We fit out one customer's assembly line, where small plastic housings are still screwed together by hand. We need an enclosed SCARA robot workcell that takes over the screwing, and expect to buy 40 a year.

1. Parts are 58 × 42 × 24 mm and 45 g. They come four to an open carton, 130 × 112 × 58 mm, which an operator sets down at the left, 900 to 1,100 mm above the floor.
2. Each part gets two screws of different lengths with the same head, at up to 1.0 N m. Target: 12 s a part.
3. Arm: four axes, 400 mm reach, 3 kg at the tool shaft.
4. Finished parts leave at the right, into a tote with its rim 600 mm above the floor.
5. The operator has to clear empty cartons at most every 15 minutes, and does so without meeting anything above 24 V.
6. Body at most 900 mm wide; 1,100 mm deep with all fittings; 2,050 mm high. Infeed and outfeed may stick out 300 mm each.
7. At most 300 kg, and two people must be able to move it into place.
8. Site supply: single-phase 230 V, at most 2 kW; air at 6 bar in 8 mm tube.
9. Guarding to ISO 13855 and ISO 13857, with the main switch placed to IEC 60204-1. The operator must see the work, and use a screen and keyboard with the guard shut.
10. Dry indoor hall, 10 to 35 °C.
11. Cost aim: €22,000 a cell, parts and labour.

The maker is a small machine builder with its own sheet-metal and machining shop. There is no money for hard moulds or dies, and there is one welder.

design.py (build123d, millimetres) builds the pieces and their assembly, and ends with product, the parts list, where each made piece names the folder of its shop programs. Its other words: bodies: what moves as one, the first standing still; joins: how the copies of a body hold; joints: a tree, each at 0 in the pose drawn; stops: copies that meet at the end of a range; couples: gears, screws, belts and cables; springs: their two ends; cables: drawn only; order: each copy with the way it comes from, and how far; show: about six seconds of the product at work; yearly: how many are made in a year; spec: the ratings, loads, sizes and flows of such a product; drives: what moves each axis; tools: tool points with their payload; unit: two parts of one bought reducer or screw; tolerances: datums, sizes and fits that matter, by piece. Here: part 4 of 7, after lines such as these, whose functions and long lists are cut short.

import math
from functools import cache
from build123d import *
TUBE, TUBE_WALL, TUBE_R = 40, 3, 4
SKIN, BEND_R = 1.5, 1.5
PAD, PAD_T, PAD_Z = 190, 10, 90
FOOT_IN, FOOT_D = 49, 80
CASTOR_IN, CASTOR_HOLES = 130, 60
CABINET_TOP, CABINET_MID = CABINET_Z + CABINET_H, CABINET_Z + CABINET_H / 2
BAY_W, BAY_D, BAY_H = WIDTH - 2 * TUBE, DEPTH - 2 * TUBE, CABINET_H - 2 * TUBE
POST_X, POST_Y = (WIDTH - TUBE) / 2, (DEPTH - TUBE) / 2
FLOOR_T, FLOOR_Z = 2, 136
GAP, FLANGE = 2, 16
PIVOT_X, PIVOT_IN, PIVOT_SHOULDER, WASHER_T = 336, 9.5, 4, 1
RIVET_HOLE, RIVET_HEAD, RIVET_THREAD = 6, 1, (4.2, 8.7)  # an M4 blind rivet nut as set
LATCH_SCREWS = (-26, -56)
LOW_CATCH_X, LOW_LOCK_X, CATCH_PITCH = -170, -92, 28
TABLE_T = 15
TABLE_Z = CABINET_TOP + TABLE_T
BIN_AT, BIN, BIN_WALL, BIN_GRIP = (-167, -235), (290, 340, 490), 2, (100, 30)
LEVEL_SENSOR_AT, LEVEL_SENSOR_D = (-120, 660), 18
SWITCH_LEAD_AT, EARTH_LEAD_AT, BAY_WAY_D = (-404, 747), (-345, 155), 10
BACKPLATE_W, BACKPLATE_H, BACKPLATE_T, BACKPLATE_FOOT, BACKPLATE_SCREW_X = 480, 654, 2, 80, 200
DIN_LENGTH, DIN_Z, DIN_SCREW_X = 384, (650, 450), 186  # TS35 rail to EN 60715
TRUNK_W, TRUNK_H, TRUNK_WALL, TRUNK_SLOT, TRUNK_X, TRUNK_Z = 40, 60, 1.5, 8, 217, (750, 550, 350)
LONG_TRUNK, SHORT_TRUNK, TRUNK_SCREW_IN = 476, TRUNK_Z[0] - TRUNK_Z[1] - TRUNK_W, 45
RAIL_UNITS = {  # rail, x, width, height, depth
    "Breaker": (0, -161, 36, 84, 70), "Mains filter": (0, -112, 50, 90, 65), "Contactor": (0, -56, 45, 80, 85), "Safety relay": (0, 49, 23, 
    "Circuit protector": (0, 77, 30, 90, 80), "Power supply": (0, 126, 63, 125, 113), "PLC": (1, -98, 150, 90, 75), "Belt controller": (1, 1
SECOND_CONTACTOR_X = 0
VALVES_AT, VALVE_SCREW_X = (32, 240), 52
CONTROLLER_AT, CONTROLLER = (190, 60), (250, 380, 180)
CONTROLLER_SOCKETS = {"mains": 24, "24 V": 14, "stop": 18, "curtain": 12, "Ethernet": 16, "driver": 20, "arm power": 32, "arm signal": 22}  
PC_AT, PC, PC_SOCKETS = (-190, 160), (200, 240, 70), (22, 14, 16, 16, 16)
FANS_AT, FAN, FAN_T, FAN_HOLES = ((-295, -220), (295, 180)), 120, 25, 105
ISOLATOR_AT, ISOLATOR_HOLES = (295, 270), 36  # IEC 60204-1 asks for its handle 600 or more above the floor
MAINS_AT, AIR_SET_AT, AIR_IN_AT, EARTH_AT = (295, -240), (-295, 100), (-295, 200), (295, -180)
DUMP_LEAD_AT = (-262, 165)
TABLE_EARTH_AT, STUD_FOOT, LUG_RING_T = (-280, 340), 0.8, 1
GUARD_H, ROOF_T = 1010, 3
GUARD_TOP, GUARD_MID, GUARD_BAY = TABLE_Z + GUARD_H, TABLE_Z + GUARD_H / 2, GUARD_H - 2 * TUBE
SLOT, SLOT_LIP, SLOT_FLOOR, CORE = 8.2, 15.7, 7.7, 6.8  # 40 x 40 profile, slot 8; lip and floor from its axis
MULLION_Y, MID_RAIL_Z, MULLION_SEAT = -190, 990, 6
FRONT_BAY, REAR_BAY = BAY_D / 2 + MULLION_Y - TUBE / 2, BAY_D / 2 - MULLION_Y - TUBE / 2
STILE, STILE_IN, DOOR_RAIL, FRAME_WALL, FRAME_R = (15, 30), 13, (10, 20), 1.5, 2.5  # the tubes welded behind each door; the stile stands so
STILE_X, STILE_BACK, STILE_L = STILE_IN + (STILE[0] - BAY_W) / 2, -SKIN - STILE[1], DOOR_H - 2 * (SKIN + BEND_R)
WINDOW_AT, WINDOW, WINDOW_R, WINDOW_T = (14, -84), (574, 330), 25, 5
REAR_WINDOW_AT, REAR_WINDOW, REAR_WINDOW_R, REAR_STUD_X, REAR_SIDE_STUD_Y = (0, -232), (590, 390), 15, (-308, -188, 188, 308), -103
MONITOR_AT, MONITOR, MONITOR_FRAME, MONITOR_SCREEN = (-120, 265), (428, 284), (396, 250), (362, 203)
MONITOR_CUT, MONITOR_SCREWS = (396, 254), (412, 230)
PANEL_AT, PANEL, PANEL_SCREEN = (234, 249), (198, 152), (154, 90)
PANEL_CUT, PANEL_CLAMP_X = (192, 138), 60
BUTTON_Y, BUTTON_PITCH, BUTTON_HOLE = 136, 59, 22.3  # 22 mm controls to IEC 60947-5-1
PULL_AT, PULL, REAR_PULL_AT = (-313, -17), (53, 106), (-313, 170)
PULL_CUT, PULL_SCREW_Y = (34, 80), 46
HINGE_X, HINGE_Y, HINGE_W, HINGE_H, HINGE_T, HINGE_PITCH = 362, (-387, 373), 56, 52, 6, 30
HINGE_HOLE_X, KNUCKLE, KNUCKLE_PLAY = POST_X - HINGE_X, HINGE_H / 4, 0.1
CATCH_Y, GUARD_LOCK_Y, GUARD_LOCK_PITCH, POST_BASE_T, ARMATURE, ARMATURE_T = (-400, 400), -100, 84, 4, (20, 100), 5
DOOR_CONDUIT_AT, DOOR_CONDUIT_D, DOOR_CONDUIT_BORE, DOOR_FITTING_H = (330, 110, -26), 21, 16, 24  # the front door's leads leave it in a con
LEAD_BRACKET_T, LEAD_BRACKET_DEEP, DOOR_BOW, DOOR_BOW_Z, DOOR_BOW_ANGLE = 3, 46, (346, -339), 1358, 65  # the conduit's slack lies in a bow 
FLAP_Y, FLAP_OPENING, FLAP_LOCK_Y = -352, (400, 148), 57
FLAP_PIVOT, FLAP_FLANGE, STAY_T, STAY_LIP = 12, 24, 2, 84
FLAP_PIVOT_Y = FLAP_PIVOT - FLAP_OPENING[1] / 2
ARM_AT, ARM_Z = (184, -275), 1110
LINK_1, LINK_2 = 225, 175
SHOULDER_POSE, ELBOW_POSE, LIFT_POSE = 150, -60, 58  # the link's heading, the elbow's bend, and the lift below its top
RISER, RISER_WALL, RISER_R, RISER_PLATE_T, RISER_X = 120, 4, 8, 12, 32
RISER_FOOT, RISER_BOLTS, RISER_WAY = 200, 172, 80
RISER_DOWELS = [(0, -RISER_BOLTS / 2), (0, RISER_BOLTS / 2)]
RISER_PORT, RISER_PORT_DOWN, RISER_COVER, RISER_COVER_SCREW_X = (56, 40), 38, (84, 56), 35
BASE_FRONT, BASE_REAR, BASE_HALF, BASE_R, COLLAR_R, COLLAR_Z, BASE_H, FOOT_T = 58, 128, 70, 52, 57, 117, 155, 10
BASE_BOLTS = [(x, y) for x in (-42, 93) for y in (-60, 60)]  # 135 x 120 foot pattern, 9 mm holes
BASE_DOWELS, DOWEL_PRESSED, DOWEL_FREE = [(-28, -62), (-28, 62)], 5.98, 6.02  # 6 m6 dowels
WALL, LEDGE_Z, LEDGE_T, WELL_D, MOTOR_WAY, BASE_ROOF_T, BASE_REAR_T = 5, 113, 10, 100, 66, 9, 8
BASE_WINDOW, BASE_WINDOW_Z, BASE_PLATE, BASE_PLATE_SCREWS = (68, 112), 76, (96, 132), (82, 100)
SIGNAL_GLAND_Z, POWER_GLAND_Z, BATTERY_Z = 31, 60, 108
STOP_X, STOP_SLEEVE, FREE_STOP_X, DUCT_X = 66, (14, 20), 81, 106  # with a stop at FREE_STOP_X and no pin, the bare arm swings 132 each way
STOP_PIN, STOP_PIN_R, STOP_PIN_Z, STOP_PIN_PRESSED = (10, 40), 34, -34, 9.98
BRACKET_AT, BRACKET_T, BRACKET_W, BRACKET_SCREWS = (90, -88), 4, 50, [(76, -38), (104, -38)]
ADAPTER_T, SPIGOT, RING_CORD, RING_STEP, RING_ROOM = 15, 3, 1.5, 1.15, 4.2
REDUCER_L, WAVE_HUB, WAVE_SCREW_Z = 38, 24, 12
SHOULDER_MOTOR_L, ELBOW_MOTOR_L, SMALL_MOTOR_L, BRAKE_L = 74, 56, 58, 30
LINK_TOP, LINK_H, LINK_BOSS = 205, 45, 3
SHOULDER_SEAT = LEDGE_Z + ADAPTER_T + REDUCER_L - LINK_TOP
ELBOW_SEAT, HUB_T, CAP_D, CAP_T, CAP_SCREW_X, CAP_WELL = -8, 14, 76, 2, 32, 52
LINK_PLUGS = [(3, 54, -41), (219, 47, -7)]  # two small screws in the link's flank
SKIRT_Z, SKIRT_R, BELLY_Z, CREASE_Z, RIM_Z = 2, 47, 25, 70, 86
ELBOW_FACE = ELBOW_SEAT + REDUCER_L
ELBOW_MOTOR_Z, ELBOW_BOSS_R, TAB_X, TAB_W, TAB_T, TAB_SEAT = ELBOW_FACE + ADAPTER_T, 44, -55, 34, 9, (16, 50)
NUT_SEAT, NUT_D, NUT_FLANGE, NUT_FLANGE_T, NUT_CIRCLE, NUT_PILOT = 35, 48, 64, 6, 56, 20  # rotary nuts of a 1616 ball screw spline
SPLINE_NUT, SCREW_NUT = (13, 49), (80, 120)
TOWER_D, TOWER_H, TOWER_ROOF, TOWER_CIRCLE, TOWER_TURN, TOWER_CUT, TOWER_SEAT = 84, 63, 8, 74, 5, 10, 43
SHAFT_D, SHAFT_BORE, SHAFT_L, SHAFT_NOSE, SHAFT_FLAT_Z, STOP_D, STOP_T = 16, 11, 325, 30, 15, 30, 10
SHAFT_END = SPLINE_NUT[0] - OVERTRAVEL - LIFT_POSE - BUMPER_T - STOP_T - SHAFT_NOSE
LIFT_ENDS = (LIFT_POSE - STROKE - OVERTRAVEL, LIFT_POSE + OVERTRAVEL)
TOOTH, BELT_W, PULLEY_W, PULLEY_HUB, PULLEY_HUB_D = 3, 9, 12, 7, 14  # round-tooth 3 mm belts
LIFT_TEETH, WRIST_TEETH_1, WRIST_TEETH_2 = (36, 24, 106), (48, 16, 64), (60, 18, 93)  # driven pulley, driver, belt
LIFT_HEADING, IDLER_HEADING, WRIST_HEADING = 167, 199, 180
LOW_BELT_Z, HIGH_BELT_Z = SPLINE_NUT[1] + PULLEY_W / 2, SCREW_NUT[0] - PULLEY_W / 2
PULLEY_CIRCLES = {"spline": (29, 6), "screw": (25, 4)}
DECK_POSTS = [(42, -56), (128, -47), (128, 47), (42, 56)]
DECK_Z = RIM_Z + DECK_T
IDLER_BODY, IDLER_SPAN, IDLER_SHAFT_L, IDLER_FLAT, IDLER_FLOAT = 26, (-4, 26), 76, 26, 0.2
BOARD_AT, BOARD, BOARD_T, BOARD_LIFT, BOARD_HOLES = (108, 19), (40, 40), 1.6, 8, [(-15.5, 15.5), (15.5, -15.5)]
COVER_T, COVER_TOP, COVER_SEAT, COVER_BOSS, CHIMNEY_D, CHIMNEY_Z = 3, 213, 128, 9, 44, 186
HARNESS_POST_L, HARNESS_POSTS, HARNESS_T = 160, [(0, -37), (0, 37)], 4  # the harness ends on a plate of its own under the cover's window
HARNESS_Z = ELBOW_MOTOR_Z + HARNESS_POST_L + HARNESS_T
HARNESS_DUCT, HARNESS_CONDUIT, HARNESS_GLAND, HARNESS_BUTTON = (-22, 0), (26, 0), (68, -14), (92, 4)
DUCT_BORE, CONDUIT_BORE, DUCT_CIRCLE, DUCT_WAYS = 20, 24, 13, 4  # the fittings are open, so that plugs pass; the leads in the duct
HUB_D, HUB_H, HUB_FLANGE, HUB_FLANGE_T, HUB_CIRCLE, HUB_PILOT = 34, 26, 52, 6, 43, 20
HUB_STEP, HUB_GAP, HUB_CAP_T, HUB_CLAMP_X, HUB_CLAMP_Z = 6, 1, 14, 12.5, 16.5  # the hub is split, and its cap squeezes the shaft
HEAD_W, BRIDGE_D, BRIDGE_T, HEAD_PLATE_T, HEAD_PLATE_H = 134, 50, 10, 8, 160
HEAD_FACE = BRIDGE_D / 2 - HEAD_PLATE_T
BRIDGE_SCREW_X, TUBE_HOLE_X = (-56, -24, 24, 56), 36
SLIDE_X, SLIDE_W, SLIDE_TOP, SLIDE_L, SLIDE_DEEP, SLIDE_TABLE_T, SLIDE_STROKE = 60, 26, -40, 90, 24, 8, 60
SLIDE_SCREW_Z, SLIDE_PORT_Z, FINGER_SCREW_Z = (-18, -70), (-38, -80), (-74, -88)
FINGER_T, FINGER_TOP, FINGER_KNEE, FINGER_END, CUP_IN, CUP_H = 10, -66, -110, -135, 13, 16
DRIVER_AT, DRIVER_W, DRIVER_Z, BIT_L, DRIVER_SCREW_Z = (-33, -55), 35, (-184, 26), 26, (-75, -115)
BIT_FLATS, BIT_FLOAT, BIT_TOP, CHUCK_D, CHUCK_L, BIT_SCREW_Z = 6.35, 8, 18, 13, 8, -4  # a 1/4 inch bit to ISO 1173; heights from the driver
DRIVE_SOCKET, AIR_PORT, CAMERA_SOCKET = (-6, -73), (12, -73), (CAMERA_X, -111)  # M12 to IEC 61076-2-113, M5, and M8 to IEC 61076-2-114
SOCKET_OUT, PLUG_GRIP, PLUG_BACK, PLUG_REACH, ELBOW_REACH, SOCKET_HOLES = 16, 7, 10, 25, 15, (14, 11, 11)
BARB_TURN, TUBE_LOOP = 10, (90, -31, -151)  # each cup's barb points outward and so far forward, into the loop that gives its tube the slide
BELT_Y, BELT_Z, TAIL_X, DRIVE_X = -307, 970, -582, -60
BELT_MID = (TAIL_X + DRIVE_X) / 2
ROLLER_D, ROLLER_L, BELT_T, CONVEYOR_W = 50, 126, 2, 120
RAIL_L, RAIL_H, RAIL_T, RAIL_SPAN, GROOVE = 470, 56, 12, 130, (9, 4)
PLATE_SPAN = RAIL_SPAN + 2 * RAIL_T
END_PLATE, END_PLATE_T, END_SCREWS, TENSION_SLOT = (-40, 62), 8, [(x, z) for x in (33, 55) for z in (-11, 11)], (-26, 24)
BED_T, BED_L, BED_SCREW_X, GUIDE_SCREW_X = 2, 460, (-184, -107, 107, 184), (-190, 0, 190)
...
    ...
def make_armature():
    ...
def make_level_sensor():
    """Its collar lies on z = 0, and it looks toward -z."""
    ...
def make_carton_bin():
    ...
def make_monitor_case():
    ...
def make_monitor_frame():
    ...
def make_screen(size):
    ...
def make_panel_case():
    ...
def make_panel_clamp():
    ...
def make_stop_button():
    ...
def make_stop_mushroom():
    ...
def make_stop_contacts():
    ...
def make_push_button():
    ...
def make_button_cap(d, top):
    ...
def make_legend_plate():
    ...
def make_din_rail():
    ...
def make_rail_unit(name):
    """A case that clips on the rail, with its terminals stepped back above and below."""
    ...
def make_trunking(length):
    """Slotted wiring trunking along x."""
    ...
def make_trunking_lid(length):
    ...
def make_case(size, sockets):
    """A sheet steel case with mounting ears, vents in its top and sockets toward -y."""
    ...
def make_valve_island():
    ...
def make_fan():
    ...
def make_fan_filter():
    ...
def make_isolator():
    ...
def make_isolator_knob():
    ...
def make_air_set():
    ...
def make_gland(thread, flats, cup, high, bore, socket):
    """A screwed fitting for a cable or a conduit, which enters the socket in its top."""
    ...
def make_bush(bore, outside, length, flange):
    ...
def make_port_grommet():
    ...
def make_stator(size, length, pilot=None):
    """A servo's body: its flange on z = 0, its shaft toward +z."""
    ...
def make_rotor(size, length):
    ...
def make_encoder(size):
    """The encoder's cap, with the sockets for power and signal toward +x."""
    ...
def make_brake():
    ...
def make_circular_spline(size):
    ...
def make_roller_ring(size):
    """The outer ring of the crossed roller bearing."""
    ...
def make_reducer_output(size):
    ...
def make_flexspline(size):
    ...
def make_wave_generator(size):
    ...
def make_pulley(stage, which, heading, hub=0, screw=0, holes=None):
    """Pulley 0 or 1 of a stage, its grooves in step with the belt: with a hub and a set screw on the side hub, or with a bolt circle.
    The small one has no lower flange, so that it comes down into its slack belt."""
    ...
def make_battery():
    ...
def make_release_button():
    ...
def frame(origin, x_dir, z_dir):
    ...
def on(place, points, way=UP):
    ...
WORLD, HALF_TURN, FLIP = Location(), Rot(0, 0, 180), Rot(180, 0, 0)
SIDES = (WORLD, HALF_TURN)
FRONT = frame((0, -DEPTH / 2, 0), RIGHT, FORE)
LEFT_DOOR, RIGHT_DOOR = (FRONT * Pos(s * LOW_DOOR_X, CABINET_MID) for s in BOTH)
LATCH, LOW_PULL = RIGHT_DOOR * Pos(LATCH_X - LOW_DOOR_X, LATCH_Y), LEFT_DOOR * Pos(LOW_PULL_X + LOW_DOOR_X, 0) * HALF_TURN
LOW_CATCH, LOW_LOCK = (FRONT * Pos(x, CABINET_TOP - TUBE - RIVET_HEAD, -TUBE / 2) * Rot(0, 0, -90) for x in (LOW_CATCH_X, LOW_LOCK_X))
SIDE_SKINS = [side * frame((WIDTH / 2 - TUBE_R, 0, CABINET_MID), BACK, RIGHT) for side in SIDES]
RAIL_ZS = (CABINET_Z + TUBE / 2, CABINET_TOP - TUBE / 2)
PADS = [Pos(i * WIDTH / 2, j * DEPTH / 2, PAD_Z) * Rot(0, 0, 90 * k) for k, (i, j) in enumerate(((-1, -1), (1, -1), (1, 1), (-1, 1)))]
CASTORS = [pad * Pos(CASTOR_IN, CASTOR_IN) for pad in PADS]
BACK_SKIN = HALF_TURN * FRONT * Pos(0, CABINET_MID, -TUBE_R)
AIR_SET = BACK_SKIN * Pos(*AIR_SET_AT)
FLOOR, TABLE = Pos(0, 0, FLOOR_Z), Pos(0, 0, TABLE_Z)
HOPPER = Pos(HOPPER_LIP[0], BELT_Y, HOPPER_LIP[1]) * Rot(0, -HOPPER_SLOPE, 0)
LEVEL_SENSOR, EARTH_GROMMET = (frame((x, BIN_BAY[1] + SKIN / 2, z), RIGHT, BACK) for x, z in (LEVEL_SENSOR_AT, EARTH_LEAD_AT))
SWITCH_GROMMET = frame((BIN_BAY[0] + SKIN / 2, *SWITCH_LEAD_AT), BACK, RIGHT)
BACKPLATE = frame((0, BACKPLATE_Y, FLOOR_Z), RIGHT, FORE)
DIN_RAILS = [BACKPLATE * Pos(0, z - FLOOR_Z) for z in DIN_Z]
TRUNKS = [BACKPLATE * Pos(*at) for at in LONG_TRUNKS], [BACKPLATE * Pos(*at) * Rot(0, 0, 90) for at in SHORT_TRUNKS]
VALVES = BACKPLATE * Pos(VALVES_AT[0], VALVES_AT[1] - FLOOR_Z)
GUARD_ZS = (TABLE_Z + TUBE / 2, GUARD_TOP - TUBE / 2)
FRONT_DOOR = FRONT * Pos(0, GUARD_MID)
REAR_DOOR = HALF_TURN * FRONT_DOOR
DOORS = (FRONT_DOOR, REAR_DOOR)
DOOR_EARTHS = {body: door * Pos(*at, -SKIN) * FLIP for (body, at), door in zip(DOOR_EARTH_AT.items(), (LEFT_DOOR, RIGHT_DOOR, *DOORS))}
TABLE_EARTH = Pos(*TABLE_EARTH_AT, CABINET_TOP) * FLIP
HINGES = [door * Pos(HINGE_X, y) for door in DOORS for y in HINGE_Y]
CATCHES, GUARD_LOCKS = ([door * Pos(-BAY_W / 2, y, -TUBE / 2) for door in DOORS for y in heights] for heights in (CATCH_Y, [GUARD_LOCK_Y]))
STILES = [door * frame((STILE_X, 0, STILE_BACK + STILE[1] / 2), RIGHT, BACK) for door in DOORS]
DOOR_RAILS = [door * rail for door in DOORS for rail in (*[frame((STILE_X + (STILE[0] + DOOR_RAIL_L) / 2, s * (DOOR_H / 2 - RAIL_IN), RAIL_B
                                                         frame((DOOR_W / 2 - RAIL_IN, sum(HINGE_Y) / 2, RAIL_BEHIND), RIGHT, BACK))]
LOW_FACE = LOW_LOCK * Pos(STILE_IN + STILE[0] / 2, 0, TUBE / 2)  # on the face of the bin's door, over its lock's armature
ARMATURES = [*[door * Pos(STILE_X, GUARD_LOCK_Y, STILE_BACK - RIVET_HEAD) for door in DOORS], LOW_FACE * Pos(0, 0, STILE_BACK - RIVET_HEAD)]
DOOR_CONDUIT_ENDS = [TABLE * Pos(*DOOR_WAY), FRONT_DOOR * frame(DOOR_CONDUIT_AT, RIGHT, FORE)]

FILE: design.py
PULLS = [LOW_PULL, FRONT_DOOR * Pos(*PULL_AT), REAR_DOOR * Pos(*REAR_PULL_AT)]
MONITOR_PLACE, PANEL_PLACE, FLAP = FRONT_DOOR * Pos(*MONITOR_AT), FRONT_DOOR * Pos(*PANEL_AT), FRONT_DOOR * Pos(0, FLAP_Y)
LOCK = FLAP * Pos(0, FLAP_LOCK_Y)
RISER_TOP = Pos(*RISER_AT, ARM_Z - RISER_PLATE_T)
RISER_FACE = RISER_TOP * frame((0, -RISER / 2, -RISER_PORT_DOWN), RIGHT, FORE)

BASE = Pos(*ARM_AT, ARM_Z)
BASE_BACK = BASE * frame((BASE_REAR, 0, BASE_WINDOW_Z), BACK, RIGHT)
SHOULDER_MOTOR, SHOULDER_GEAR = BASE * Pos(0, 0, LEDGE_Z), BASE * Pos(0, 0, LEDGE_Z + ADAPTER_T)
LINK = BASE * Pos(0, 0, LINK_TOP) * Rot(0, 0, SHOULDER_POSE)
SHOULDER_OUT, ELBOW_OUT = SHOULDER_GEAR * Rot(0, 0, SHOULDER_POSE), LINK * Pos(LINK_1, 0, ELBOW_FACE) * FLIP
FOREARM = LINK * Pos(LINK_1, 0) * Rot(0, 0, ELBOW_POSE)
ELBOW_MOTOR, ELBOW_GEAR = FOREARM * Pos(0, 0, ELBOW_MOTOR_Z) * FLIP, FOREARM * Pos(0, 0, ELBOW_FACE) * FLIP
LIFT_MOTOR, WRIST_MOTOR = (FOREARM * Pos(*at, DECK_Z) * Rot(0, 180, 0) for at in (LIFT_AT, WRIST_AT))
IDLER, QUILL = FOREARM * Pos(*IDLER_AT), FOREARM * Pos(*SHAFT_AT)
IDLER_BEARINGS = [IDLER * Pos(0, 0, DECK_Z + z) for z in (IDLER_SPAN[0], IDLER_SPAN[1] - 6)]
TOWER = QUILL * Pos(0, 0, NUT_SEAT) * Rot(0, 0, TOWER_TURN)
HARNESS = FOREARM * Pos(0, 0, HARNESS_Z)
SHAFT = QUILL * Pos(0, 0, SHAFT_END)
HEAD = SHAFT * Rot(0, 0, -SHOULDER_POSE - ELBOW_POSE)
HEAD_PLATE = HEAD * frame((0, HEAD_FACE, 0), RIGHT, FORE)
DRIVER_BLOCK, CHUCK = HEAD_PLATE * Pos(DRIVER_AT[0], sum(DRIVER_SCREW_Z) / 2), HEAD * Pos(*DRIVER_AT, DRIVER_Z[0])
BUMPERS = [SHAFT * Pos(0, 0, SHAFT_NOSE + STOP_T), QUILL * Pos(0, 0, SCREW_NUT[1] - LIFT_ENDS[0])]
SLIDES = [HEAD * Pos(s * SLIDE_X, HEAD_FACE, SLIDE_TOP) for s in BOTH]
FINGER_Y = -SLIDE_DEEP - SLIDE_TABLE_T - FINGER_T / 2
FINGERS = [slide * frame((0, FINGER_Y, 0), (s, 0, 0), (0, -s, 0)) for slide, s in zip(SLIDES, BOTH)]
CUPS = [slide * Pos(-s * CUP_IN, FINGER_Y, FINGER_END) * Rot(0, 0, -s * (90 + BARB_TURN)) for slide, s in zip(SLIDES, BOTH)]
THROTTLES = [slide * frame((s * SLIDE_W / 2, -12, z), (0, -0.6 * k, 1), (s, 0, 0)) for slide, s in zip(SLIDES, BOTH) for k, z in enumerate(SLIDE_PORT_Z)]
DRIVE_PLUG, AIR_ELBOW, CAMERA_PLUG = (HEAD * frame((x, HEAD_FACE + out, z), UP, BACK) for (x, z), out in ((DRIVE_SOCKET, SOCKET_OUT), (AIR_PORT, 0), (CAMERA_SOCKET, SOCKET_OUT)))
GLANDS = [BACK_SKIN * Pos(*MAINS_AT), BACK_SKIN * Pos(*AIR_IN_AT), HARNESS * Pos(*HARNESS_GLAND), BACK_SKIN * Pos(*DUMP_LEAD_AT)]
SIGNAL_GLAND, POWER_GLAND = (BASE_BACK * Pos(0, z - BASE_WINDOW_Z, 2) for z in (SIGNAL_GLAND_Z, POWER_GLAND_Z))
DUCT_ENDS = [BASE * Pos(DUCT_X, 0, BASE_H), HARNESS * Pos(*HARNESS_DUCT)]
CONDUIT_ENDS = [BASE * Pos(*BRACKET_AT, BASE_H + BRACKET_T), HARNESS * Pos(*HARNESS_CONDUIT)]

CONVEYOR = Pos(BELT_MID, BELT_Y, BELT_Z)
RAILS = [CONVEYOR * side * Pos(0, -(RAIL_SPAN + RAIL_T) / 2) for side in SIDES]
TAIL_PLATES, DRIVE_PLATES = ([frame((x, BELT_Y + s * PLATE_SPAN / 2, BELT_Z), way, (0, s, 0)) for s in BOTH] for x, way in ((TAIL_X, RIGHT), (DRIVE_X, LEFT)))
TAIL, DRIVE = (frame((x, BELT_Y, BELT_Z), RIGHT, BACK) for x in (TAIL_X, DRIVE_X))
TAIL_BEARINGS = [TAIL * Pos(0, 0, z) for z in (-ROLLER_L / 2, ROLLER_L / 2 - 8)]
BELT_MOTOR = DRIVE * Pos(0, 0, PLATE_SPAN / 2 + END_PLATE_T) * FLIP
STANDS = [Pos(BELT_MID + x + STAND_SCREW, BELT_Y, TABLE_Z) for x in STAND_X]
CURTAINS = [Pos(CURTAIN_X, BELT_Y + s * (RAIL_SPAN + GUIDE_W) / 2, BELT_Z + RAIL_H / 2 + GUIDE_T) for s in BOTH]
SHELF_PLACE, NEST_PLACE = Pos(*SHELF_AT, STATION_Z), Pos(*NEST_AT, STATION_Z)
PRESENTERS = [SHELF_PLACE * Pos(s * PRESENTER_X, PRESENTER_Y, SHELF[2]) for s in BOTH]
POST_FACE = SHELF_PLACE * frame((0, SENSOR_POST_Y - SENSOR_POST[1] / 2, SHELF[2]), RIGHT, FORE)
SENSORS = [RAILS[1] * Pos(SENSOR_X, -END_PLATE_T / 2, RAIL_H / 2 + GUIDE_T), SHELF_PLACE * Pos(0, SENSOR_POST_Y, SHELF[2] + SENSOR_POST[2]) * HALF_TURN]
NEST_CLAMP = NEST_PLACE * frame((CLAMP_X, 0, CLAMP_Z), UP, LEFT)
NEST_THROTTLES = [NEST_CLAMP * frame((0, -CYLINDER_W / 2, z), RIGHT, FORE) for z in CYLINDER_PORT_Z]
CARTONS = [Pos(x, BELT_Y, BELT_Z + ROLLER_D / 2 + BELT_T) for x in CARTON_X]
WORKPIECES = [NEST_PLACE * Pos(WORK_X, 0, NEST_FLOOR), *[CARTONS[1] * Pos(*at, CARD_T) for at in corners(*CARTON_PITCH)]]
CHUTE = Pos(*CHUTE_AT) * Rot(0, CHUTE_SLOPE, 0)


def door_pivots(inset, sides=BOTH, ends=BOTH):
    return [spot for s in ends for spot in on(FRONT, [(side * PIVOT_X, CABINET_MID + s * (BAY_H / 2 - inset), -PIVOT_IN) for side in sides], (0, -s, 0))]


def flap_pivots(inset):
    return [spot for s in BOTH for spot in on(FLAP, [(s * (FLAP_OPENING[0] / 2 - inset), FLAP_PIVOT_Y, -FLAP_PIVOT)], (-s, 0, 0))]


def rail_ends(middle, way, length):
    """The two screws of a guard rail: their heads lie in the slots of the uprights."""
    return [Plane(Vector(middle) + Vector(way) * s * (length / 2 + TUBE / 2 - SLOT_LIP), z_dir=Vector(way) * s).location for s in BOTH]


def each(places, points, way=UP):
    return [spot for place in places for spot in on(place, points, way)]


def behind_head(group):
    return on(HEAD_PLATE, level(HEAD_HOLES[group], -HEAD_PLATE_T), DOWN)


CATCH_HOLES = [(6, s * CATCH_PITCH / 2, 0) for s in BOTH]
GUARD_CATCH_HOLES, GUARD_LOCK_HOLES = ([(POST_BASE_T, s * pitch / 2, 0) for s in BOTH] for pitch in (CATCH_PITCH, GUARD_LOCK_PITCH))
HUB_SCREW = PULLEY_W / 2 + PULLEY_HUB / 2
FAN_SCREWS = [p for at in FANS_AT for p in corners(FAN_HOLES, FAN_HOLES, at)]

# Cap and set screws are of class 12.9, the others of stainless A2. All on the arm and its head, and all pivots, go in with threadlocker.
FASTENERS = {  # what they hold: the piece, the body that carries them, and their places, with z out of the work
    "bottom rail nuts": ("Rivet nut", "frame", door_pivots(0, ends=[-1])),
    "top rail nuts": ("Rivet nut", "frame", door_pivots(0, ends=[1])
                      + [spot for place, holes in ((LOW_CATCH, CATCH_HOLES), (LOW_LOCK, GUARD_LOCK_HOLES)) for spot in on(place, [(-RIVET_HEAD, y, z) for _, y, z in holes], RIGHT)]),
    "rear rail nuts": ("Rivet nut", "frame", on(WORLD, [(s * BACKPLATE_SCREW_X, BAY_D / 2, RAIL_ZS[1]) for s in BOTH], FORE)),
    "floor nuts": ("Clinch nut M4", "frame", on(FLOOR, level(FLOOR_NUTS, -FLOOR_T), DOWN)),
    "backplate nuts": ("Clinch nut M4", "frame", on(BACKPLATE, level(BACKPLATE_NUTS, -BACKPLATE_T), DOWN)),
    "castors": ("Cap screw M6x12", "frame", each(CASTORS, level(corners(CASTOR_HOLES, CASTOR_HOLES), -4), DOWN)),
    "backplate foot": ("Cap screw M4x6", "frame", on(FLOOR, level(BACKPLATE_BOLTS, BACKPLATE_T))),
    "backplate top": ("Cap screw M4x12", "frame", on(BACKPLATE, [(s * BACKPLATE_SCREW_X, RAIL_ZS[1] - FLOOR_Z, 0) for s in BOTH])),
    "DIN rails": ("Button screw M4x6", "frame", each(DIN_RAILS, [(s * DIN_SCREW_X, 0, 1) for s in BOTH])),
    "trunking": ("Button screw M4x6", "frame", on(BACKPLATE, level(TRUNK_SCREWS, TRUNK_WALL))),
    "valves": ("Cap screw M4x10", "frame", on(VALVES, [(s * VALVE_SCREW_X, 0, 6) for s in BOTH])),
    "cases": ("Cap screw M4x6", "frame", on(FLOOR, level(case_screws(CONTROLLER, CONTROLLER_AT) + case_screws(PC, PC_AT), 2))),
    "fans": ("Button screw M4x40", "frame", on(BACK_SKIN, level(FAN_SCREWS, 8))),
    "fan nuts": ("Flange nut", "frame", on(BACK_SKIN, level(FAN_SCREWS, -SKIN - FAN_T), DOWN)),
    "isolator": ("Button screw M4x16", "frame", on(BACK_SKIN, level(corners(ISOLATOR_HOLES, ISOLATOR_HOLES, ISOLATOR_AT), 6))),
    "air set": ("Button screw M4x8", "frame", on(BACK_SKIN, [(AIR_SET_AT[0] + s * 14, AIR_SET_AT[1], -SKIN) for s in BOTH], DOWN)),
    "earth stud": ("Clinch stud", "frame", on(BACK_SKIN, [(*EARTH_AT, 0)], DOWN)),
    "earth nut": ("Flange nut", "frame", on(BACK_SKIN, [(*EARTH_AT, -SKIN - LUG_RING_T)], DOWN)),
    "earth lug": ("Earth lug", "frame", on(BACK_SKIN, [(*EARTH_AT, -SKIN)], DOWN)),
    **{f"{body} earth {what}": (piece, body, [place * Pos(0, 0, z)]) for body, place in DOOR_EARTHS.items()
       for what, piece, z in (("stud", "Weld stud", 0), ("lug", "Earth lug", STUD_FOOT), ("nut", "Flange nut", STUD_FOOT + LUG_RING_T))},
    "table earth lug": ("Earth lug", "frame", [TABLE_EARTH]),
    "table earth": ("Button screw M4x8", "frame", [TABLE_EARTH * Pos(0, 0, LUG_RING_T)]),
    "low catch": ("Cap screw M4x16", "frame", on(LOW_CATCH, CATCH_HOLES, RIGHT)),
    "low lock": ("Cap screw M4x14", "frame", on(LOW_LOCK, GUARD_LOCK_HOLES, RIGHT)),
    "side skins": ("Button screw M5x10", "frame", each(SIDE_SKINS, level(SKIN_SCREWS, 0))),
    **{f"{side} {what}": (piece, "frame", door_pivots(inset, [s], ends)) for side, s in zip(("left", "right"), BOTH)
       for what, piece, inset, ends in (("washer", "Thrust washer", RIVET_HEAD, [-1]), ("sleeves", "Pivot sleeve", RIVET_HEAD, BOTH), ("pivots", "Cap screw M4x14", PIVOT_SHOULDER, BOTH))},
    "latch": ("Button screw M4x8", "right door", on(LATCH, [(0, y, -SKIN) for y in LATCH_SCREWS], DOWN)),
    **{f"{body} pull": ("Button screw M3x6", body, on(pull, [(0, s * PULL_SCREW_Y, -SKIN) for s in BOTH], DOWN)) for body, pull in zip(("left door", "front door", "rear door"), PULLS)},
    "under the table": ("Countersunk screw M8x25", "frame", on(TABLE, level(POSTS + PILLARS, -TABLE_T), DOWN)),
    "table": ("Countersunk screw M8x25", "frame", on(TABLE, level(LUG_SCREWS, 0))),
    **{f"cross rail {1 + k}": ("Button screw M8x20", "frame", rail_ends((0, y, z), RIGHT, BAY_W)) for k, (y, z) in enumerate((s * POST_Y, z) for s in BOTH for z in GUARD_ZS)},
    **{f"side rail {1 + k}": ("Button screw M8x20", "frame", rail_ends((x, 0, z), BACK, BAY_D)) for k, (x, z) in enumerate((s * POST_X, z) for s in BOTH for z in GUARD_ZS)},
    "mid rail": ("Button screw M8x20", "frame", rail_ends((-POST_X, REAR_PANE_Y, MID_RAIL_Z), BACK, REAR_BAY)),
    **{f"mullion foot {1 + k}": ("Cap screw M8x40", "frame", on(WORLD, [(s * POST_X, MULLION_Y, GUARD_ZS[0] - MULLION_SEAT)], DOWN)) for k, s in enumerate(BOTH)},
    "mullion heads": ("Cap screw M8x40", "frame", on(WORLD, [(s * POST_X, MULLION_Y, GUARD_ZS[1] + MULLION_SEAT) for s in BOTH])),
    "roof": ("Button screw M8x16", "frame", on(WORLD, level(POSTS, GUARD_TOP + ROOF_T))),
    "hinge nuts": ("Slot nut M6", "frame", [hinge * Pos(HINGE_HOLE_X, s * HINGE_PITCH / 2) for hinge in HINGES for s in BOTH]),
    "catch nuts": ("Slot nut M4", "frame", [catch * Pos(0, y) * Rot(0, 90, 0) for places, holes in ((CATCHES, GUARD_CATCH_HOLES), (GUARD_LOCKS, GUARD_LOCK_HOLES)) for catch in places for _, y, _ in holes]),
    "catches": ("Cap screw M4x14", "frame", each(CATCHES, GUARD_CATCH_HOLES, RIGHT) + each(GUARD_LOCKS, GUARD_LOCK_HOLES, RIGHT)),
    "hinges": ("Countersunk screw M6x16", "frame", each(HINGES, [(HINGE_HOLE_X, s * HINGE_PITCH / 2, HINGE_T) for s in BOTH])),
    **{f"{body} {what}": (piece, body, on(door, level(points, z), way)) for body, door, panes in (("front door", FRONT_DOOR, FRONT_STUDS), ("rear door", REAR_DOOR, REAR_STUDS))
       for what, piece, points, z, way in (("studs", "Clinch stud", panes, 0, DOWN), ("window", "Flange nut", panes, -SKIN - WINDOW_T, DOWN),
                                           ("nuts", "Clinch nut M6", DOOR_NUTS, -SKIN, DOWN), ("hinges", "Countersunk screw M6x12", DOOR_NUTS, HINGE_T, UP))},
    **{f"{body} {what}": (piece, body, on(armature, level(ARMATURE_SCREWS, z), DOWN)) for body, armature in zip(("front door", "rear door", "left door"), ARMATURES)
       for what, piece, z in (("stile nuts", "Stile rivet nut", RIVET_HEAD), ("armature", "Cap screw M4x14", -ARMATURE_T))},
    "monitor": ("Button screw M4x8", "front door", on(MONITOR_PLACE, level(corners(*MONITOR_SCREWS), -SKIN), DOWN)),
    "flap washers": ("Thrust washer", "front door", flap_pivots(0)),
    "flap pivots": ("Pivot screw", "front door", flap_pivots(PIVOT_SHOULDER)),
    "flap nuts": ("Pivot nut", "front door", [place * FLIP for place in flap_pivots(-STAY_T)]),
    "flap box studs": ("Clinch stud", "front door", on(FRONT_DOOR, level(BOX_STUDS, 0), DOWN)),
    "flap box": ("Flange nut", "front door", on(FRONT_DOOR, level(BOX_STUDS, -2 * SKIN), DOWN)),
    "riser": ("Cap screw M8x25", "frame", on(TABLE, level(corners(RISER_BOLTS, RISER_BOLTS, RISER_AT), RISER_PLATE_T))),
    "riser cover": ("Button screw M4x6", "frame", on(RISER_FACE, [(s * RISER_COVER_SCREW_X, 0, SKIN) for s in BOTH])),
    "base": ("Cap screw M8x20", "frame", on(BASE, level(BASE_BOLTS, FOOT_T))),
    "base plate": ("Button screw M4x8", "frame", on(BASE_BACK, level(corners(*BASE_PLATE_SCREWS), 2))),
    "battery": ("Button screw M3x8", "frame", on(BASE_BACK, [(s * 22, BATTERY_Z - BASE_WINDOW_Z, 2) for s in BOTH])),
    "conduit bracket": ("Countersunk screw M5x12", "frame", on(BASE, level(BRACKET_SCREWS, BASE_H + BRACKET_T))),
    "shoulder stop": ("Cap screw M8x30", "frame", on(BASE, [(STOP_X, 0, BASE_H + STOP_SLEEVE[1])])),
    "shoulder motor": ("Cap screw M5x14", "frame", on(SHOULDER_MOTOR, level(motor_holes(LARGE), -LARGE["ear"]), DOWN)),
    "shoulder wave": ("Set screw M4x5", "shoulder rotor", on(SHOULDER_GEAR, [(0, WAVE_HUB / 2, WAVE_SCREW_Z)], BACK)),
    "shoulder reducer": ("Cap screw M5x35", "frame", on(SHOULDER_GEAR, level(flange_holes(SHOULDER), SHOULDER["thick"]))),
    "shoulder output": ("Cap screw M6x25", "first link", on(LINK, level(output_holes(SHOULDER), SHOULDER_SEAT + HUB_T))),
    "link cap": ("Button screw M3x8", "first link", on(LINK, level(CAP_SCREWS, 0))),
    "link plugs": ("Set screw M4x5", "first link", on(LINK, LINK_PLUGS, BACK)),
    "elbow stops": ("Cap screw M6x8", "first link", on(LINK, level(ELBOW_STOPS, 0))),
    "elbow output": ("Cap screw M5x25", "first link", on(ELBOW_OUT, level(output_holes(ELBOW), REDUCER_L + HUB_T))),
    "elbow motor": ("Cap screw M5x14", "forearm", on(ELBOW_MOTOR, level(motor_holes(LARGE), -LARGE["ear"]), DOWN)),
    "elbow wave": ("Set screw M4x5", "elbow rotor", on(ELBOW_GEAR, [(0, WAVE_HUB / 2, WAVE_SCREW_Z)], BACK)),
    "elbow reducer": ("Cap screw M4x16", "forearm", on(ELBOW_GEAR, level(flange_holes(ELBOW), ELBOW["thick"]))),
    "spline ring": ("Cap screw M4x16", "forearm", on(QUILL, level(NUT_HOLES, NUT_SEAT + NUT_FLANGE_T))),
    "screw ring": ("Cap screw M4x12", "forearm", on(TOWER, level(NUT_HOLES, TOWER_H + NUT_FLANGE_T))),
    "tower": ("Cap screw M4x50", "forearm", on(TOWER, level(TOWER_HOLES, TOWER_SEAT))),
    "spline pulley": ("Cap screw M3x20", "spline nut", on(QUILL, level(circle_of(*PULLEY_CIRCLES["spline"]), LOW_BELT_Z + PULLEY_W / 2))),
    "screw pulley": ("Cap screw M3x20", "screw nut", on(QUILL, level(circle_of(*PULLEY_CIRCLES["screw"]), HIGH_BELT_Z - PULLEY_W / 2), DOWN)),
    "lift pulley": ("Set screw M3x4", "lift rotor", on(FOREARM * Pos(*LIFT_AT), [(-7.5, 0, HIGH_BELT_Z + HUB_SCREW)], LEFT)),
    "wrist pulley": ("Set screw M3x4", "wrist rotor", on(FOREARM * Pos(*WRIST_AT), [(-7.5, 0, HIGH_BELT_Z + HUB_SCREW)], LEFT)),
    "idler pulleys": ("Set screw M3x4", "idler", on(IDLER, [(7.5, 0, z - HUB_SCREW) for z in (HIGH_BELT_Z, LOW_BELT_Z)], RIGHT)),
    "deck units": ("Cap screw M4x16", "forearm", on(FOREARM, level([p for at in (LIFT_AT, WRIST_AT, IDLER_AT) for p in motor_holes(SMALL, at, 2)], DECK_Z + SMALL["ear"]))),
    "deck": ("Cap screw M4x16", "forearm", on(FOREARM, level(DECK_POSTS, DECK_Z))),
    "board spacers": ("Board spacer", "forearm", on(FOREARM, level(BOARD_POSTS, DECK_Z))),
    "board": ("Cap screw M3x14", "forearm", on(FOREARM, level(BOARD_POSTS, DECK_Z + BOARD_LIFT + BOARD_T))),
    "harness plate": ("Countersunk screw M5x12", "forearm", on(HARNESS, level(HARNESS_POSTS, 0))),
    "cover inserts": ("Insert", "forearm", on(FOREARM, [(TAB_X, y, z) for _, y, z in FACET_SCREWS], LEFT)),
    "cover tab": ("Button screw M4x12", "forearm", on(FOREARM, FACET_SCREWS, LEFT)),
    "cover nose": ("Cap screw M3x40", "forearm", on(FOREARM, level(COVER_BOSSES, COVER_SEAT))),
    "hub": ("Set screw M6x8", "shaft", on(HEAD, [(0, 1 - SHAFT_D / 2 - 8, SHAFT_FLAT_Z)], FORE)),
    "hub cap": ("Cap screw M4x25", "shaft", on(HEAD, [(s * HUB_CLAMP_X, HUB_CAP_T, HUB_CLAMP_Z) for s in BOTH], BACK)),
    "bit": ("Set screw M3x4", "spindle", on(CHUCK, [(0, CHUCK_D / 2 - 0.3, BIT_SCREW_Z)], BACK)),
    "bridge": ("Cap screw M4x16", "shaft", on(HEAD, level(HUB_HOLES, 0))),
    "head plate": ("Cap screw M4x20", "shaft", on(HEAD, [(x, HEAD_FACE + HEAD_PLATE_T / 2, -HUB_FLANGE_T) for x in BRIDGE_SCREW_X])),
    "head units": ("Cap screw M4x16", "shaft", behind_head("slides") + behind_head("valve") + behind_head("camera")),
    "driver": ("Cap screw M4x70", "shaft", behind_head("driver")),
    **{f"{side} finger": ("Button screw M4x16", f"{side} slide", on(slide, [(0, FINGER_Y - FINGER_T / 2, z) for z in FINGER_SCREW_Z], FORE)) for side, slide in zip(("left", "right"), SLIDES)},
    "bed nuts": ("Clinch nut M4", "frame", each(RAILS, [(x, RAIL_T / 2 + BED_T, 0) for x in BED_SCREW_X], BACK)),
    **{f"belt bed {1 + k}": ("Cap screw M4x12", "frame", on(rail, [(x, GROOVE[1] - RAIL_T / 2, 0) for x in BED_SCREW_X], FORE)) for k, rail in enumerate(RAILS)},
    **{f"end plates {1 + k}": ("Cap screw M4x12", "frame", each(plates, level(END_SCREWS, END_PLATE_T - 4.4))) for k, plates in enumerate(zip(TAIL_PLATES, DRIVE_PLATES))},
    "belt tension": ("Cap screw M4x45", "frame", each(TAIL_PLATES, [(END_PLATE[0], 0, END_PLATE_T / 2)], LEFT)),
    "belt motor": ("Cap screw M4x12", "frame", on(BELT_MOTOR, level(motor_holes(SMALL), -SMALL["ear"]), DOWN)),
    "drive roller": ("Set screw M4x5", "drive roller", on(DRIVE, [(8.5, 0, PLATE_SPAN / 2 - 7)], RIGHT)),
    "guides": ("Countersunk screw M4x20", "frame", each(RAILS, [(x, 0, RAIL_H / 2 + GUIDE_T) for x in GUIDE_SCREW_X])),
    "stand heads": ("Cap screw M5x14", "frame", each(STANDS, [(-STAND_SCREW, s * (RAIL_SPAN + RAIL_T) / 2, STAND_H - STAND_T) for s in BOTH], DOWN)),
    "stand feet": ("Cap screw M6x16", "frame", on(TABLE, level(STAND_BOLTS, STAND_T))),
    "curtains": ("Cap screw M3x10", "frame", each(CURTAINS, [(x, 0, 3) for x in CURTAIN_SCREW_X])),
    **{f"sensor {1 + k}": ("Cap screw M3x10", "frame", on(sensor, [(s * SENSOR_PITCH / 2, 0, 3) for s in BOTH])) for k, sensor in enumerate(SENSORS)},
    "under the shelf": ("Cap screw M5x20", "frame", on(SHELF_PLACE, level(PRESENTER_SCREWS + SENSOR_POST_SCREWS, 0), DOWN)),
    "shelf": ("Countersunk screw M8x25", "frame", on(WORLD, level(PILLARS[:2], STATION_Z + SHELF[2]))),
    "nest": ("Cap screw M8x30", "frame", on(WORLD, level(PILLARS[2:], STATION_Z + NEST[2] - 10))),
    "nest clamp": ("Cap screw M4x16", "frame", on(NEST_PLACE, CLAMP_SCREWS, RIGHT)),
    "chute foot": ("Cap screw M6x30", "frame", on(TABLE, level(CHUTE_BOLTS, CHUTE_FOOT_T))),
    **{label: (piece, "frame", [spot for s in BOTH for spot in on(Pos(*CHUTE_AT), [(x, s * (CHUTE_W / 2 + CHEEK_T), z) for x, z in holes], (0, s, 0))])
       for label, piece, holes in (("cheeks", "Cap screw M6x16", CHEEK_FOOT_SCREWS), ("chute rod", "Cap screw M5x16", [down_slope(*CHUTE_ROD)]))},
    "chute nuts": ("Flush nut", "frame", [spot for s in BOTH for spot in on(CHUTE, [(x, s * CHUTE_W / 2, z) for x, z in CHUTE_SCREWS], (0, -s, 0))]),
    "chute": ("Button screw M4x8", "frame", [spot for s in BOTH for spot in on(CHUTE, [(x, s * (CHUTE_W / 2 + CHEEK_T), z) for x, z in CHUTE_SCREWS], (0, s, 0))]),
}
SCREWS = {"Cap": ("ISO4762", make_cap_screw), "Button": ("ISO7380", make_button_screw), "Countersunk": ("ISO10642", make_countersunk_screw), "Set": ("ISO4026", make_set_screw)}


def copies(places, piece):
    return [place * piece for place in places]


def fitted(name, piece=None):
    """Every copy of a fastener; a screw is built from its name."""
    if piece is None:
        kind, _, size = name.split()
        piece = SCREWS[kind][1](*map(int, size[1:].split("x")))
    return [place * piece for kind, _, places in FASTENERS.values() if kind == name for place in places]


def fixings(label):
    """The names of the copies under that label."""
    name, count = FASTENERS[label][0], 0
    for other, (kind, _, places) in FASTENERS.items():
        if other == label:
            return [f"{name}-{count + k + 1}" for k in range(len(places))]
        count += len(places) * (kind == name)


def hinge_post_strips(k, piece):
    return [door * frame((POST_X, sum(HINGE_POST_RUNS[k]) / 2, -TUBE / 2), UP, BACK) * piece for door in DOORS]


def side_pane(side, y, z=PANE_Z):
    return frame((side * POST_X, y, z), BACK, RIGHT)


def rail_unit(name):
    return DIN_RAILS[RAIL_UNITS[name][0]] * Pos(RAIL_UNITS[name][1], 0) * make_rail_unit(name)


if __name__ == "__main__":
    pull_frame, pull_pocket, gland, gland_nut = make_pull_frame(), make_pull_pocket(), make_gland(16, 20, 19, 20, 10.5, 10.5), make_nut(16, 21, 5)
    assembly = Compound(children=[
        *copies([Pos(*at, CABINET_MID) for at in POSTS], make_leg()),  # Leg
        *copies([side * frame((0, -POST_Y, z), BACK, way) for side in SIDES for z, way in zip(RAIL_ZS, (RIGHT, LEFT))], make_cross_rail()),  # Cross rail
        *copies([side * frame((POST_X, 0, z), DOWN, BACK) for side in SIDES for z in RAIL_ZS], make_side_rail()),  # Side rail
        *copies(PADS, make_corner_pad()),  # Corner pad
        *copies([Pos(*at, CABINET_TOP) for at in LUG_SCREWS], make_table_lug()),  # Table lug
        *copies(each(SIDE_SKINS, level(SKIN_SCREWS, -SKIN)), make_panel_lug()),  # Panel lug
        *copies(SIDE_SKINS, make_side_skin()),  # Side skin
        BACK_SKIN * make_back_skin(),  # Back skin-1
        FLOOR * make_cabinet_floor(),  # Cabinet floor-1
        FRONT * Pos(0, CABINET_MID, -FLANGE) * make_centre_bar(),  # Centre bar-1
        FLOOR * make_bin_wall(),  # Bin wall-1

        HOPPER * make_carton_hopper(),  # Carton hopper-1
        *copies([SWITCH_GROMMET, EARTH_GROMMET], make_bush(5, BAY_WAY_D + SQUEEZE, 2 * SKIN, 14)),  # Wall grommet
        LEVEL_SENSOR * make_level_sensor(),  # Level sensor-1
        LEVEL_SENSOR * Pos(0, 0, -SKIN) * FLIP * make_nut(LEVEL_SENSOR_D, 24, 4),  # Level sensor nut-1
        *copies([pad * Pos(FOOT_IN, FOOT_IN, -PAD_Z) for pad in PADS], make_levelling_foot()),  # Levelling foot
        *copies([pad * Pos(FOOT_IN, FOOT_IN) * FLIP for pad in PADS], make_nut(16, 24, 14.8)),  # Foot nut
        *copies(CASTORS, make_castor_fork()),  # Castor fork
        *copies([castor * frame((20, 0, -54), RIGHT, BACK) for castor in CASTORS], make_castor_wheel()),  # Castor wheel
        LEFT_DOOR * make_left_door(),  # Left door-1
        LOW_FACE * frame((0, 0, STILE_BACK + STILE[1] / 2), RIGHT, BACK) * make_armature_rest(),  # Armature rest-1
        RIGHT_DOOR * make_right_door(),  # Right door-1
        *copies(PULLS, pull_frame),  # Pull frame
        *copies(PULLS, pull_pocket),  # Pull pocket
        LATCH * make_latch_housing(),  # Latch housing-1
        LATCH * make_latch_handle(),  # Latch handle-1
        LATCH * make_latch_cam(),  # Latch cam-1
        LOW_CATCH * make_door_catch(),  # Door catch-1
        *copies(CATCHES, make_guard_catch()),  # Guard catch
        *copies([*GUARD_LOCKS, LOW_LOCK], make_guard_lock()),  # Guard lock
        *copies(ARMATURES, make_armature()),  # Armature
        FLOOR * Pos(*BIN_AT) * make_carton_bin(),  # Carton bin-1
        BACKPLATE * make_backplate(),  # Backplate-1
        *copies(DIN_RAILS, make_din_rail()),  # DIN rail
        *copies(TRUNKS[0], make_trunking(LONG_TRUNK)),  # Long trunking
        *copies(TRUNKS[0], make_trunking_lid(LONG_TRUNK)),  # Long trunking lid
        *copies(TRUNKS[1], make_trunking(SHORT_TRUNK)),  # Short trunking
        *copies(TRUNKS[1], make_trunking_lid(SHORT_TRUNK)),  # Short trunking lid
        rail_unit("Breaker"),  # Breaker-1
        rail_unit("Mains filter"),  # Mains filter-1
        *copies([DIN_RAILS[0] * Pos(x, 0) for x in (RAIL_UNITS["Contactor"][1], SECOND_CONTACTOR_X)], make_rail_unit("Contactor")),  # Contactor
        rail_unit("Safety relay"),  # Safety relay-1
        rail_unit("Circuit protector"),  # Circuit protector-1
        rail_unit("Power supply"),  # Power supply-1
        rail_unit("PLC"),  # PLC-1
        rail_unit("Belt controller"),  # Belt controller-1
        rail_unit("Terminal row"),  # Terminal row-1
        VALVES * make_valve_island(),  # Valve island-1
        FLOOR * Pos(*CONTROLLER_AT) * make_case(CONTROLLER, CONTROLLER_SOCKETS.values()),  # Robot controller-1
        FLOOR * Pos(*PC_AT) * make_case(PC, PC_SOCKETS),  # Computer-1
        *copies([BACK_SKIN * Pos(*at, -SKIN) for at in FANS_AT], make_fan()),  # Fan
        *copies([BACK_SKIN * Pos(*at) for at in FANS_AT], make_fan_filter()),  # Fan filter
        BACK_SKIN * Pos(*ISOLATOR_AT, -SKIN) * make_isolator(),  # Isolator-1
        BACK_SKIN * Pos(*ISOLATOR_AT) * make_isolator_knob(),  # Isolator knob-1
        AIR_SET * make_air_set(),  # Air set-1
        *copies(GLANDS, gland),  # Cable gland
        SIGNAL_GLAND * make_gland(16, 20, 19, 12, 9.5, 9.5),  # Signal gland-1
        POWER_GLAND * make_gland(20, 24, 23, 12, 12.5, 12.5),  # Power gland-1
        *copies([place * Pos(0, 0, -wall) * FLIP for place, wall in ((POWER_GLAND, 2), (DOOR_CONDUIT_ENDS[1], LEAD_BRACKET_T))], make_nut(20, 24, 5)),  # Power gland nut
        *copies([place * Pos(0, 0, -wall) * FLIP for place, wall in zip([*GLANDS, SIGNAL_GLAND], (SKIN, SKIN, HARNESS_T, SKIN, 2))], gland_nut),  # Gland nut
        TABLE * make_table(),  # Table-1
        *copies([TABLE * Pos(*at) for at in TABLE_WAYS], make_bush(24, TABLE_WAY_D + SQUEEZE, TABLE_T, 34)),  # Table grommet
        *copies([Pos(*at, GUARD_MID) for at in POSTS], make_guard_post()),  # Guard post
        *copies([frame((0, s * POST_Y, z), BACK, RIGHT) for s in BOTH for z in GUARD_ZS], make_guard_cross_rail()),  # Guard cross rail
        *copies([frame((s * POST_X, 0, z), way, BACK) for s in BOTH for z, way in zip(GUARD_ZS, (RIGHT, LEFT))], make_guard_side_rail()),  # Guard side rail
        *copies([Pos(s * POST_X, MULLION_Y, GUARD_MID) for s in BOTH], make_mullion()),  # Mullion
        frame((-POST_X, REAR_PANE_Y, MID_RAIL_Z), RIGHT, BACK) * make_mid_rail(),  # Mid rail-1
        *copies([frame((x, y, GUARD_MID), (math.copysign(1, x), 0, 0), UP) for x, y in POSTS] + [frame((s * POST_X, s * POST_Y, GUARD_MID), (0, s, 0), UP) for s in BOTH], make_post_strip()),  # Post strip
        *copies([frame((0, s * POST_Y, z), (0, s, 0), RIGHT) for s in BOTH for z in GUARD_ZS], make_cross_strip()),  # Cross strip
        *copies([frame((s * POST_X, 0, z), (s, 0, 0), BACK) for s in BOTH for z in GUARD_ZS], make_side_strip()),  # Side strip
        *hinge_post_strips(0, make_low_strip()),  # Low strip
        *hinge_post_strips(1, make_middle_strip()),  # Middle strip
        *hinge_post_strips(2, make_high_strip()),  # High strip
        side_pane(-1, FRONT_PANE_Y) * make_infeed_pane(),  # Infeed pane-1
        side_pane(-1, BELT_Y) * make_sill_pane(),  # Sill pane-1
        side_pane(1, FRONT_PANE_Y) * make_front_pane(),  # Front pane-1
        side_pane(1, REAR_PANE_Y) * make_outfeed_pane(),  # Outfeed pane-1
        side_pane(-1, REAR_PANE_Y) * make_low_pane(),  # Low pane-1
        side_pane(-1, REAR_PANE_Y, MID_RAIL_Z + SLOT_FLOOR) * make_high_pane(),  # High pane-1
        Pos(0, 0, GUARD_TOP) * make_roof(),  # Roof-1
        FRONT_DOOR * make_front_door(),  # Front door-1
        REAR_DOOR * make_rear_door(),  # Rear door-1
        *copies(STILES, make_door_stile()),  # Door stile
        *copies(DOOR_RAILS, make_door_rail()),  # Door rail
        DOOR_CONDUIT_ENDS[1] * make_lead_bracket(),  # Lead bracket-1
        *copies(DOOR_CONDUIT_ENDS, make_gland(20, 27, 26, DOOR_FITTING_H, DOOR_CONDUIT_BORE, DOOR_CONDUIT_D + 0.5)),  # Door conduit fitting
        FRONT_DOOR * Pos(*WINDOW_AT, -SKIN) * make_front_window(),  # Front window-1
        REAR_DOOR * Pos(*REAR_WINDOW_AT, -SKIN) * make_rear_window(),  # Rear window-1
        *copies(HINGES, make_post_leaf()),  # Post leaf
        *copies(HINGES, make_door_leaf()),  # Door leaf
        MONITOR_PLACE * make_monitor_case(),  # Monitor case-1
        MONITOR_PLACE * make_monitor_frame(),  # Monitor frame-1
        MONITOR_PLACE * make_screen(MONITOR_SCREEN),  # Monitor screen-1
        PANEL_PLACE * make_panel_case(),  # Touch panel case-1
        PANEL_PLACE * make_screen(PANEL_SCREEN),  # Touch panel screen-1
        *copies([PANEL_PLACE * side * Pos(s * PANEL_CLAMP_X, (PANEL_CUT[1] - 1) / 2) for side in SIDES for s in BOTH], make_panel_clamp()),  # Panel clamp
        FRONT_DOOR * Pos(*BUTTONS[1]) * make_stop_button(),  # Stop button-1
        FRONT_DOOR * Pos(*BUTTONS[1]) * make_stop_mushroom(),  # Stop mushroom-1
        FRONT_DOOR * Pos(*BUTTONS[1]) * make_ring(BUTTON_HOLE, 52, 1),  # Stop disc-1
        FRONT_DOOR * Pos(*BUTTONS[1], -SKIN) * make_stop_contacts(),  # Stop contacts-1
        *copies([FRONT_DOOR * Pos(*at) for at in BUTTONS[::2]], make_push_button()),  # Push button
        *copies([FRONT_DOOR * Pos(*at) for at in BUTTONS[::2]], make_button_cap(16, 4.5)),  # Push button cap
        *copies([FRONT_DOOR * Pos(*at) for at in BUTTONS[::2]], make_legend_plate()),  # Legend plate
        *copies([FRONT_DOOR * Pos(*at, -SKIN) * FLIP for at in BUTTONS[::2]], make_nut(22, 25, 3)),  # Button nut
        FLAP * make_flap(),  # Flap-1
        *copies([FLAP * side * Pos(FLAP_OPENING[0] / 2, 0) for side in SIDES], make_flap_stay()),  # Flap stay
        FLAP * make_flap_box(),  # Flap box-1
        LOCK * make_lock_barrel(),  # Lock barrel-1
        LOCK * make_lock_plug(),  # Lock plug-1
        LOCK * make_lock_cam(),  # Lock cam-1
        LOCK * Pos(0, 0, -SKIN) * FLIP * make_nut(19, 22, 3),  # Lock nut-1
        Pos(*RISER_AT, TABLE_Z) * FLIP * make_riser_foot(),  # Riser foot-1
        RISER_TOP * make_riser_column(),  # Riser column-1
        BASE * make_riser_top(),  # Riser top-1
        RISER_FACE * make_riser_cover(),  # Riser cover-1
        RISER_FACE * make_port_grommet(),  # Port grommet-1
        *copies([BASE * Pos(*at, -RISER_PLATE_T) for at in BASE_DOWELS] + on(Pos(*RISER_AT, TABLE_Z), level(RISER_DOWELS, -10)), make_dowel(6, 20)),  # Dowel
        BASE * make_base(),  # Base-1
        BASE_BACK * make_base_plate(),  # Base plate-1
        BASE_BACK * Pos(0, BATTERY_Z - BASE_WINDOW_Z) * make_battery(),  # Encoder battery-1
        BASE * Pos(0, 0, BASE_H) * make_conduit_bracket(),  # Conduit bracket-1
        BASE * Pos(STOP_X, 0, BASE_H) * make_ring(8.4, *STOP_SLEEVE),  # Stop sleeve-1
        *copies(DUCT_ENDS, make_gland(25, 32, 33, 32, DUCT_BORE, 28.5)),  # Duct fitting
        DUCT_ENDS[1] * Pos(0, 0, -HARNESS_T) * FLIP * make_nut(25, 32, 5),  # Duct nut-1
        *copies(CONDUIT_ENDS, make_gland(32, 46, 47, 34, CONDUIT_BORE, 36.5)),  # Conduit fitting
        *copies([place * Pos(0, 0, -wall) * FLIP for place, wall in zip(CONDUIT_ENDS, (BRACKET_T, HARNESS_T))], make_nut(32, 38, 5)),  # Conduit nut
        SHOULDER_MOTOR * make_stator(60, SHOULDER_MOTOR_L),  # Shoulder stator-1
        SHOULDER_MOTOR * make_rotor(60, SHOULDER_MOTOR_L),  # Shoulder rotor-1
        SHOULDER_MOTOR * Pos(0, 0, -SHOULDER_MOTOR_L) * make_encoder(60),  # Shoulder encoder-1
        SHOULDER_MOTOR * make_motor_flange(),  # Motor flange-1
        *copies([place * Pos(0, 0, RING_STEP / 2) for place in (SHOULDER_MOTOR, ELBOW_MOTOR)], make_o_ring(LARGE["pilot"])),  # Motor O-ring
        SHOULDER_GEAR * Pos(0, 0, -RING_STEP / 2) * make_o_ring(SHOULDER["pilot"]),  # Shoulder O-ring-1
        SHOULDER_GEAR * make_wave_generator(20),  # Shoulder wave generator-1
        SHOULDER_GEAR * make_circular_spline(20),  # Shoulder circular spline-1
        SHOULDER_GEAR * make_roller_ring(20),  # Shoulder bearing ring-1
        SHOULDER_OUT * make_flexspline(20),  # Shoulder flexspline-1
        SHOULDER_OUT * make_reducer_output(20),  # Shoulder output-1
        LINK * make_first_link(),  # First link-1
        LINK * make_link_cap(),  # Link cap-1
        LINK * Plane((*polar(STOP_PIN_R, STOP_PIN_ANGLE), STOP_PIN_Z), z_dir=STOP_PIN_WAY).location * make_dowel(*STOP_PIN),  # Stop pin-1
        ELBOW_OUT * make_reducer_output(17),  # Elbow output-1
        ELBOW_OUT * make_flexspline(17),  # Elbow flexspline-1
        ELBOW_GEAR * make_roller_ring(17),  # Elbow bearing ring-1
        ELBOW_GEAR * make_circular_spline(17),  # Elbow circular spline-1
        ELBOW_GEAR * make_wave_generator(17),  # Elbow wave generator-1
        ELBOW_GEAR * Pos(0, 0, -RING_STEP / 2) * make_o_ring(ELBOW["pilot"]),  # Elbow O-ring-1
        ELBOW_MOTOR * make_stator(60, ELBOW_MOTOR_L),  # Elbow stator-1
        ELBOW_MOTOR * make_rotor(60, ELBOW_MOTOR_L),  # Elbow rotor-1
        ELBOW_MOTOR * Pos(0, 0, -ELBOW_MOTOR_L) * make_encoder(60),  # Elbow encoder-1
        FOREARM * make_forearm(),  # Forearm-1
        FOREARM * make_forearm_cover(),  # Forearm cover-1
        *copies(on(FOREARM, level(HARNESS_POSTS, ELBOW_MOTOR_Z)), make_harness_post()),  # Harness post
        HARNESS * make_harness_plate(),  # Harness plate-1
        HARNESS * Pos(*HARNESS_BUTTON) * make_release_button(),  # Release button-1
        HARNESS * Pos(*HARNESS_BUTTON) * make_button_cap(8, 2),  # Release button cap-1
        HARNESS * Pos(*HARNESS_BUTTON, -HARNESS_T) * FLIP * make_nut(12, 14, 2.5),  # Release nut-1
        FOREARM * Pos(0, 0, RIM_Z) * make_motor_deck(),  # Motor deck-1
        *copies([FOREARM * Pos(*at, RIM_Z) for at in (LIFT_AT, WRIST_AT, IDLER_AT)], make_clamp_ring()),  # Clamp ring
        FOREARM * Pos(*BOARD_AT, DECK_Z + BOARD_LIFT) * make_brake_board(),  # Brake board-1
        LIFT_MOTOR * make_stator(40, SMALL_MOTOR_L),  # Lift stator-1
        LIFT_MOTOR * make_rotor(40, SMALL_MOTOR_L),  # Lift rotor-1
        LIFT_MOTOR * Pos(0, 0, -SMALL_MOTOR_L) * make_brake(),  # Lift brake-1
        LIFT_MOTOR * Pos(0, 0, -SMALL_MOTOR_L - BRAKE_L) * make_encoder(40),  # Lift encoder-1
        WRIST_MOTOR * make_stator(40, SMALL_MOTOR_L),  # Wrist stator-1
        WRIST_MOTOR * make_rotor(40, SMALL_MOTOR_L),  # Wrist rotor-1
        WRIST_MOTOR * Pos(0, 0, -SMALL_MOTOR_L) * make_encoder(40),  # Wrist encoder-1
        FOREARM * Pos(*LIFT_AT, HIGH_BELT_Z) * make_pulley(LIFT_TEETH, 1, LIFT_HEADING, 1, -1),  # Lift pulley-1
        QUILL * Pos(0, 0, HIGH_BELT_Z) * make_pulley(LIFT_TEETH, 0, LIFT_HEADING, holes=PULLEY_CIRCLES["screw"]),  # Screw pulley-1
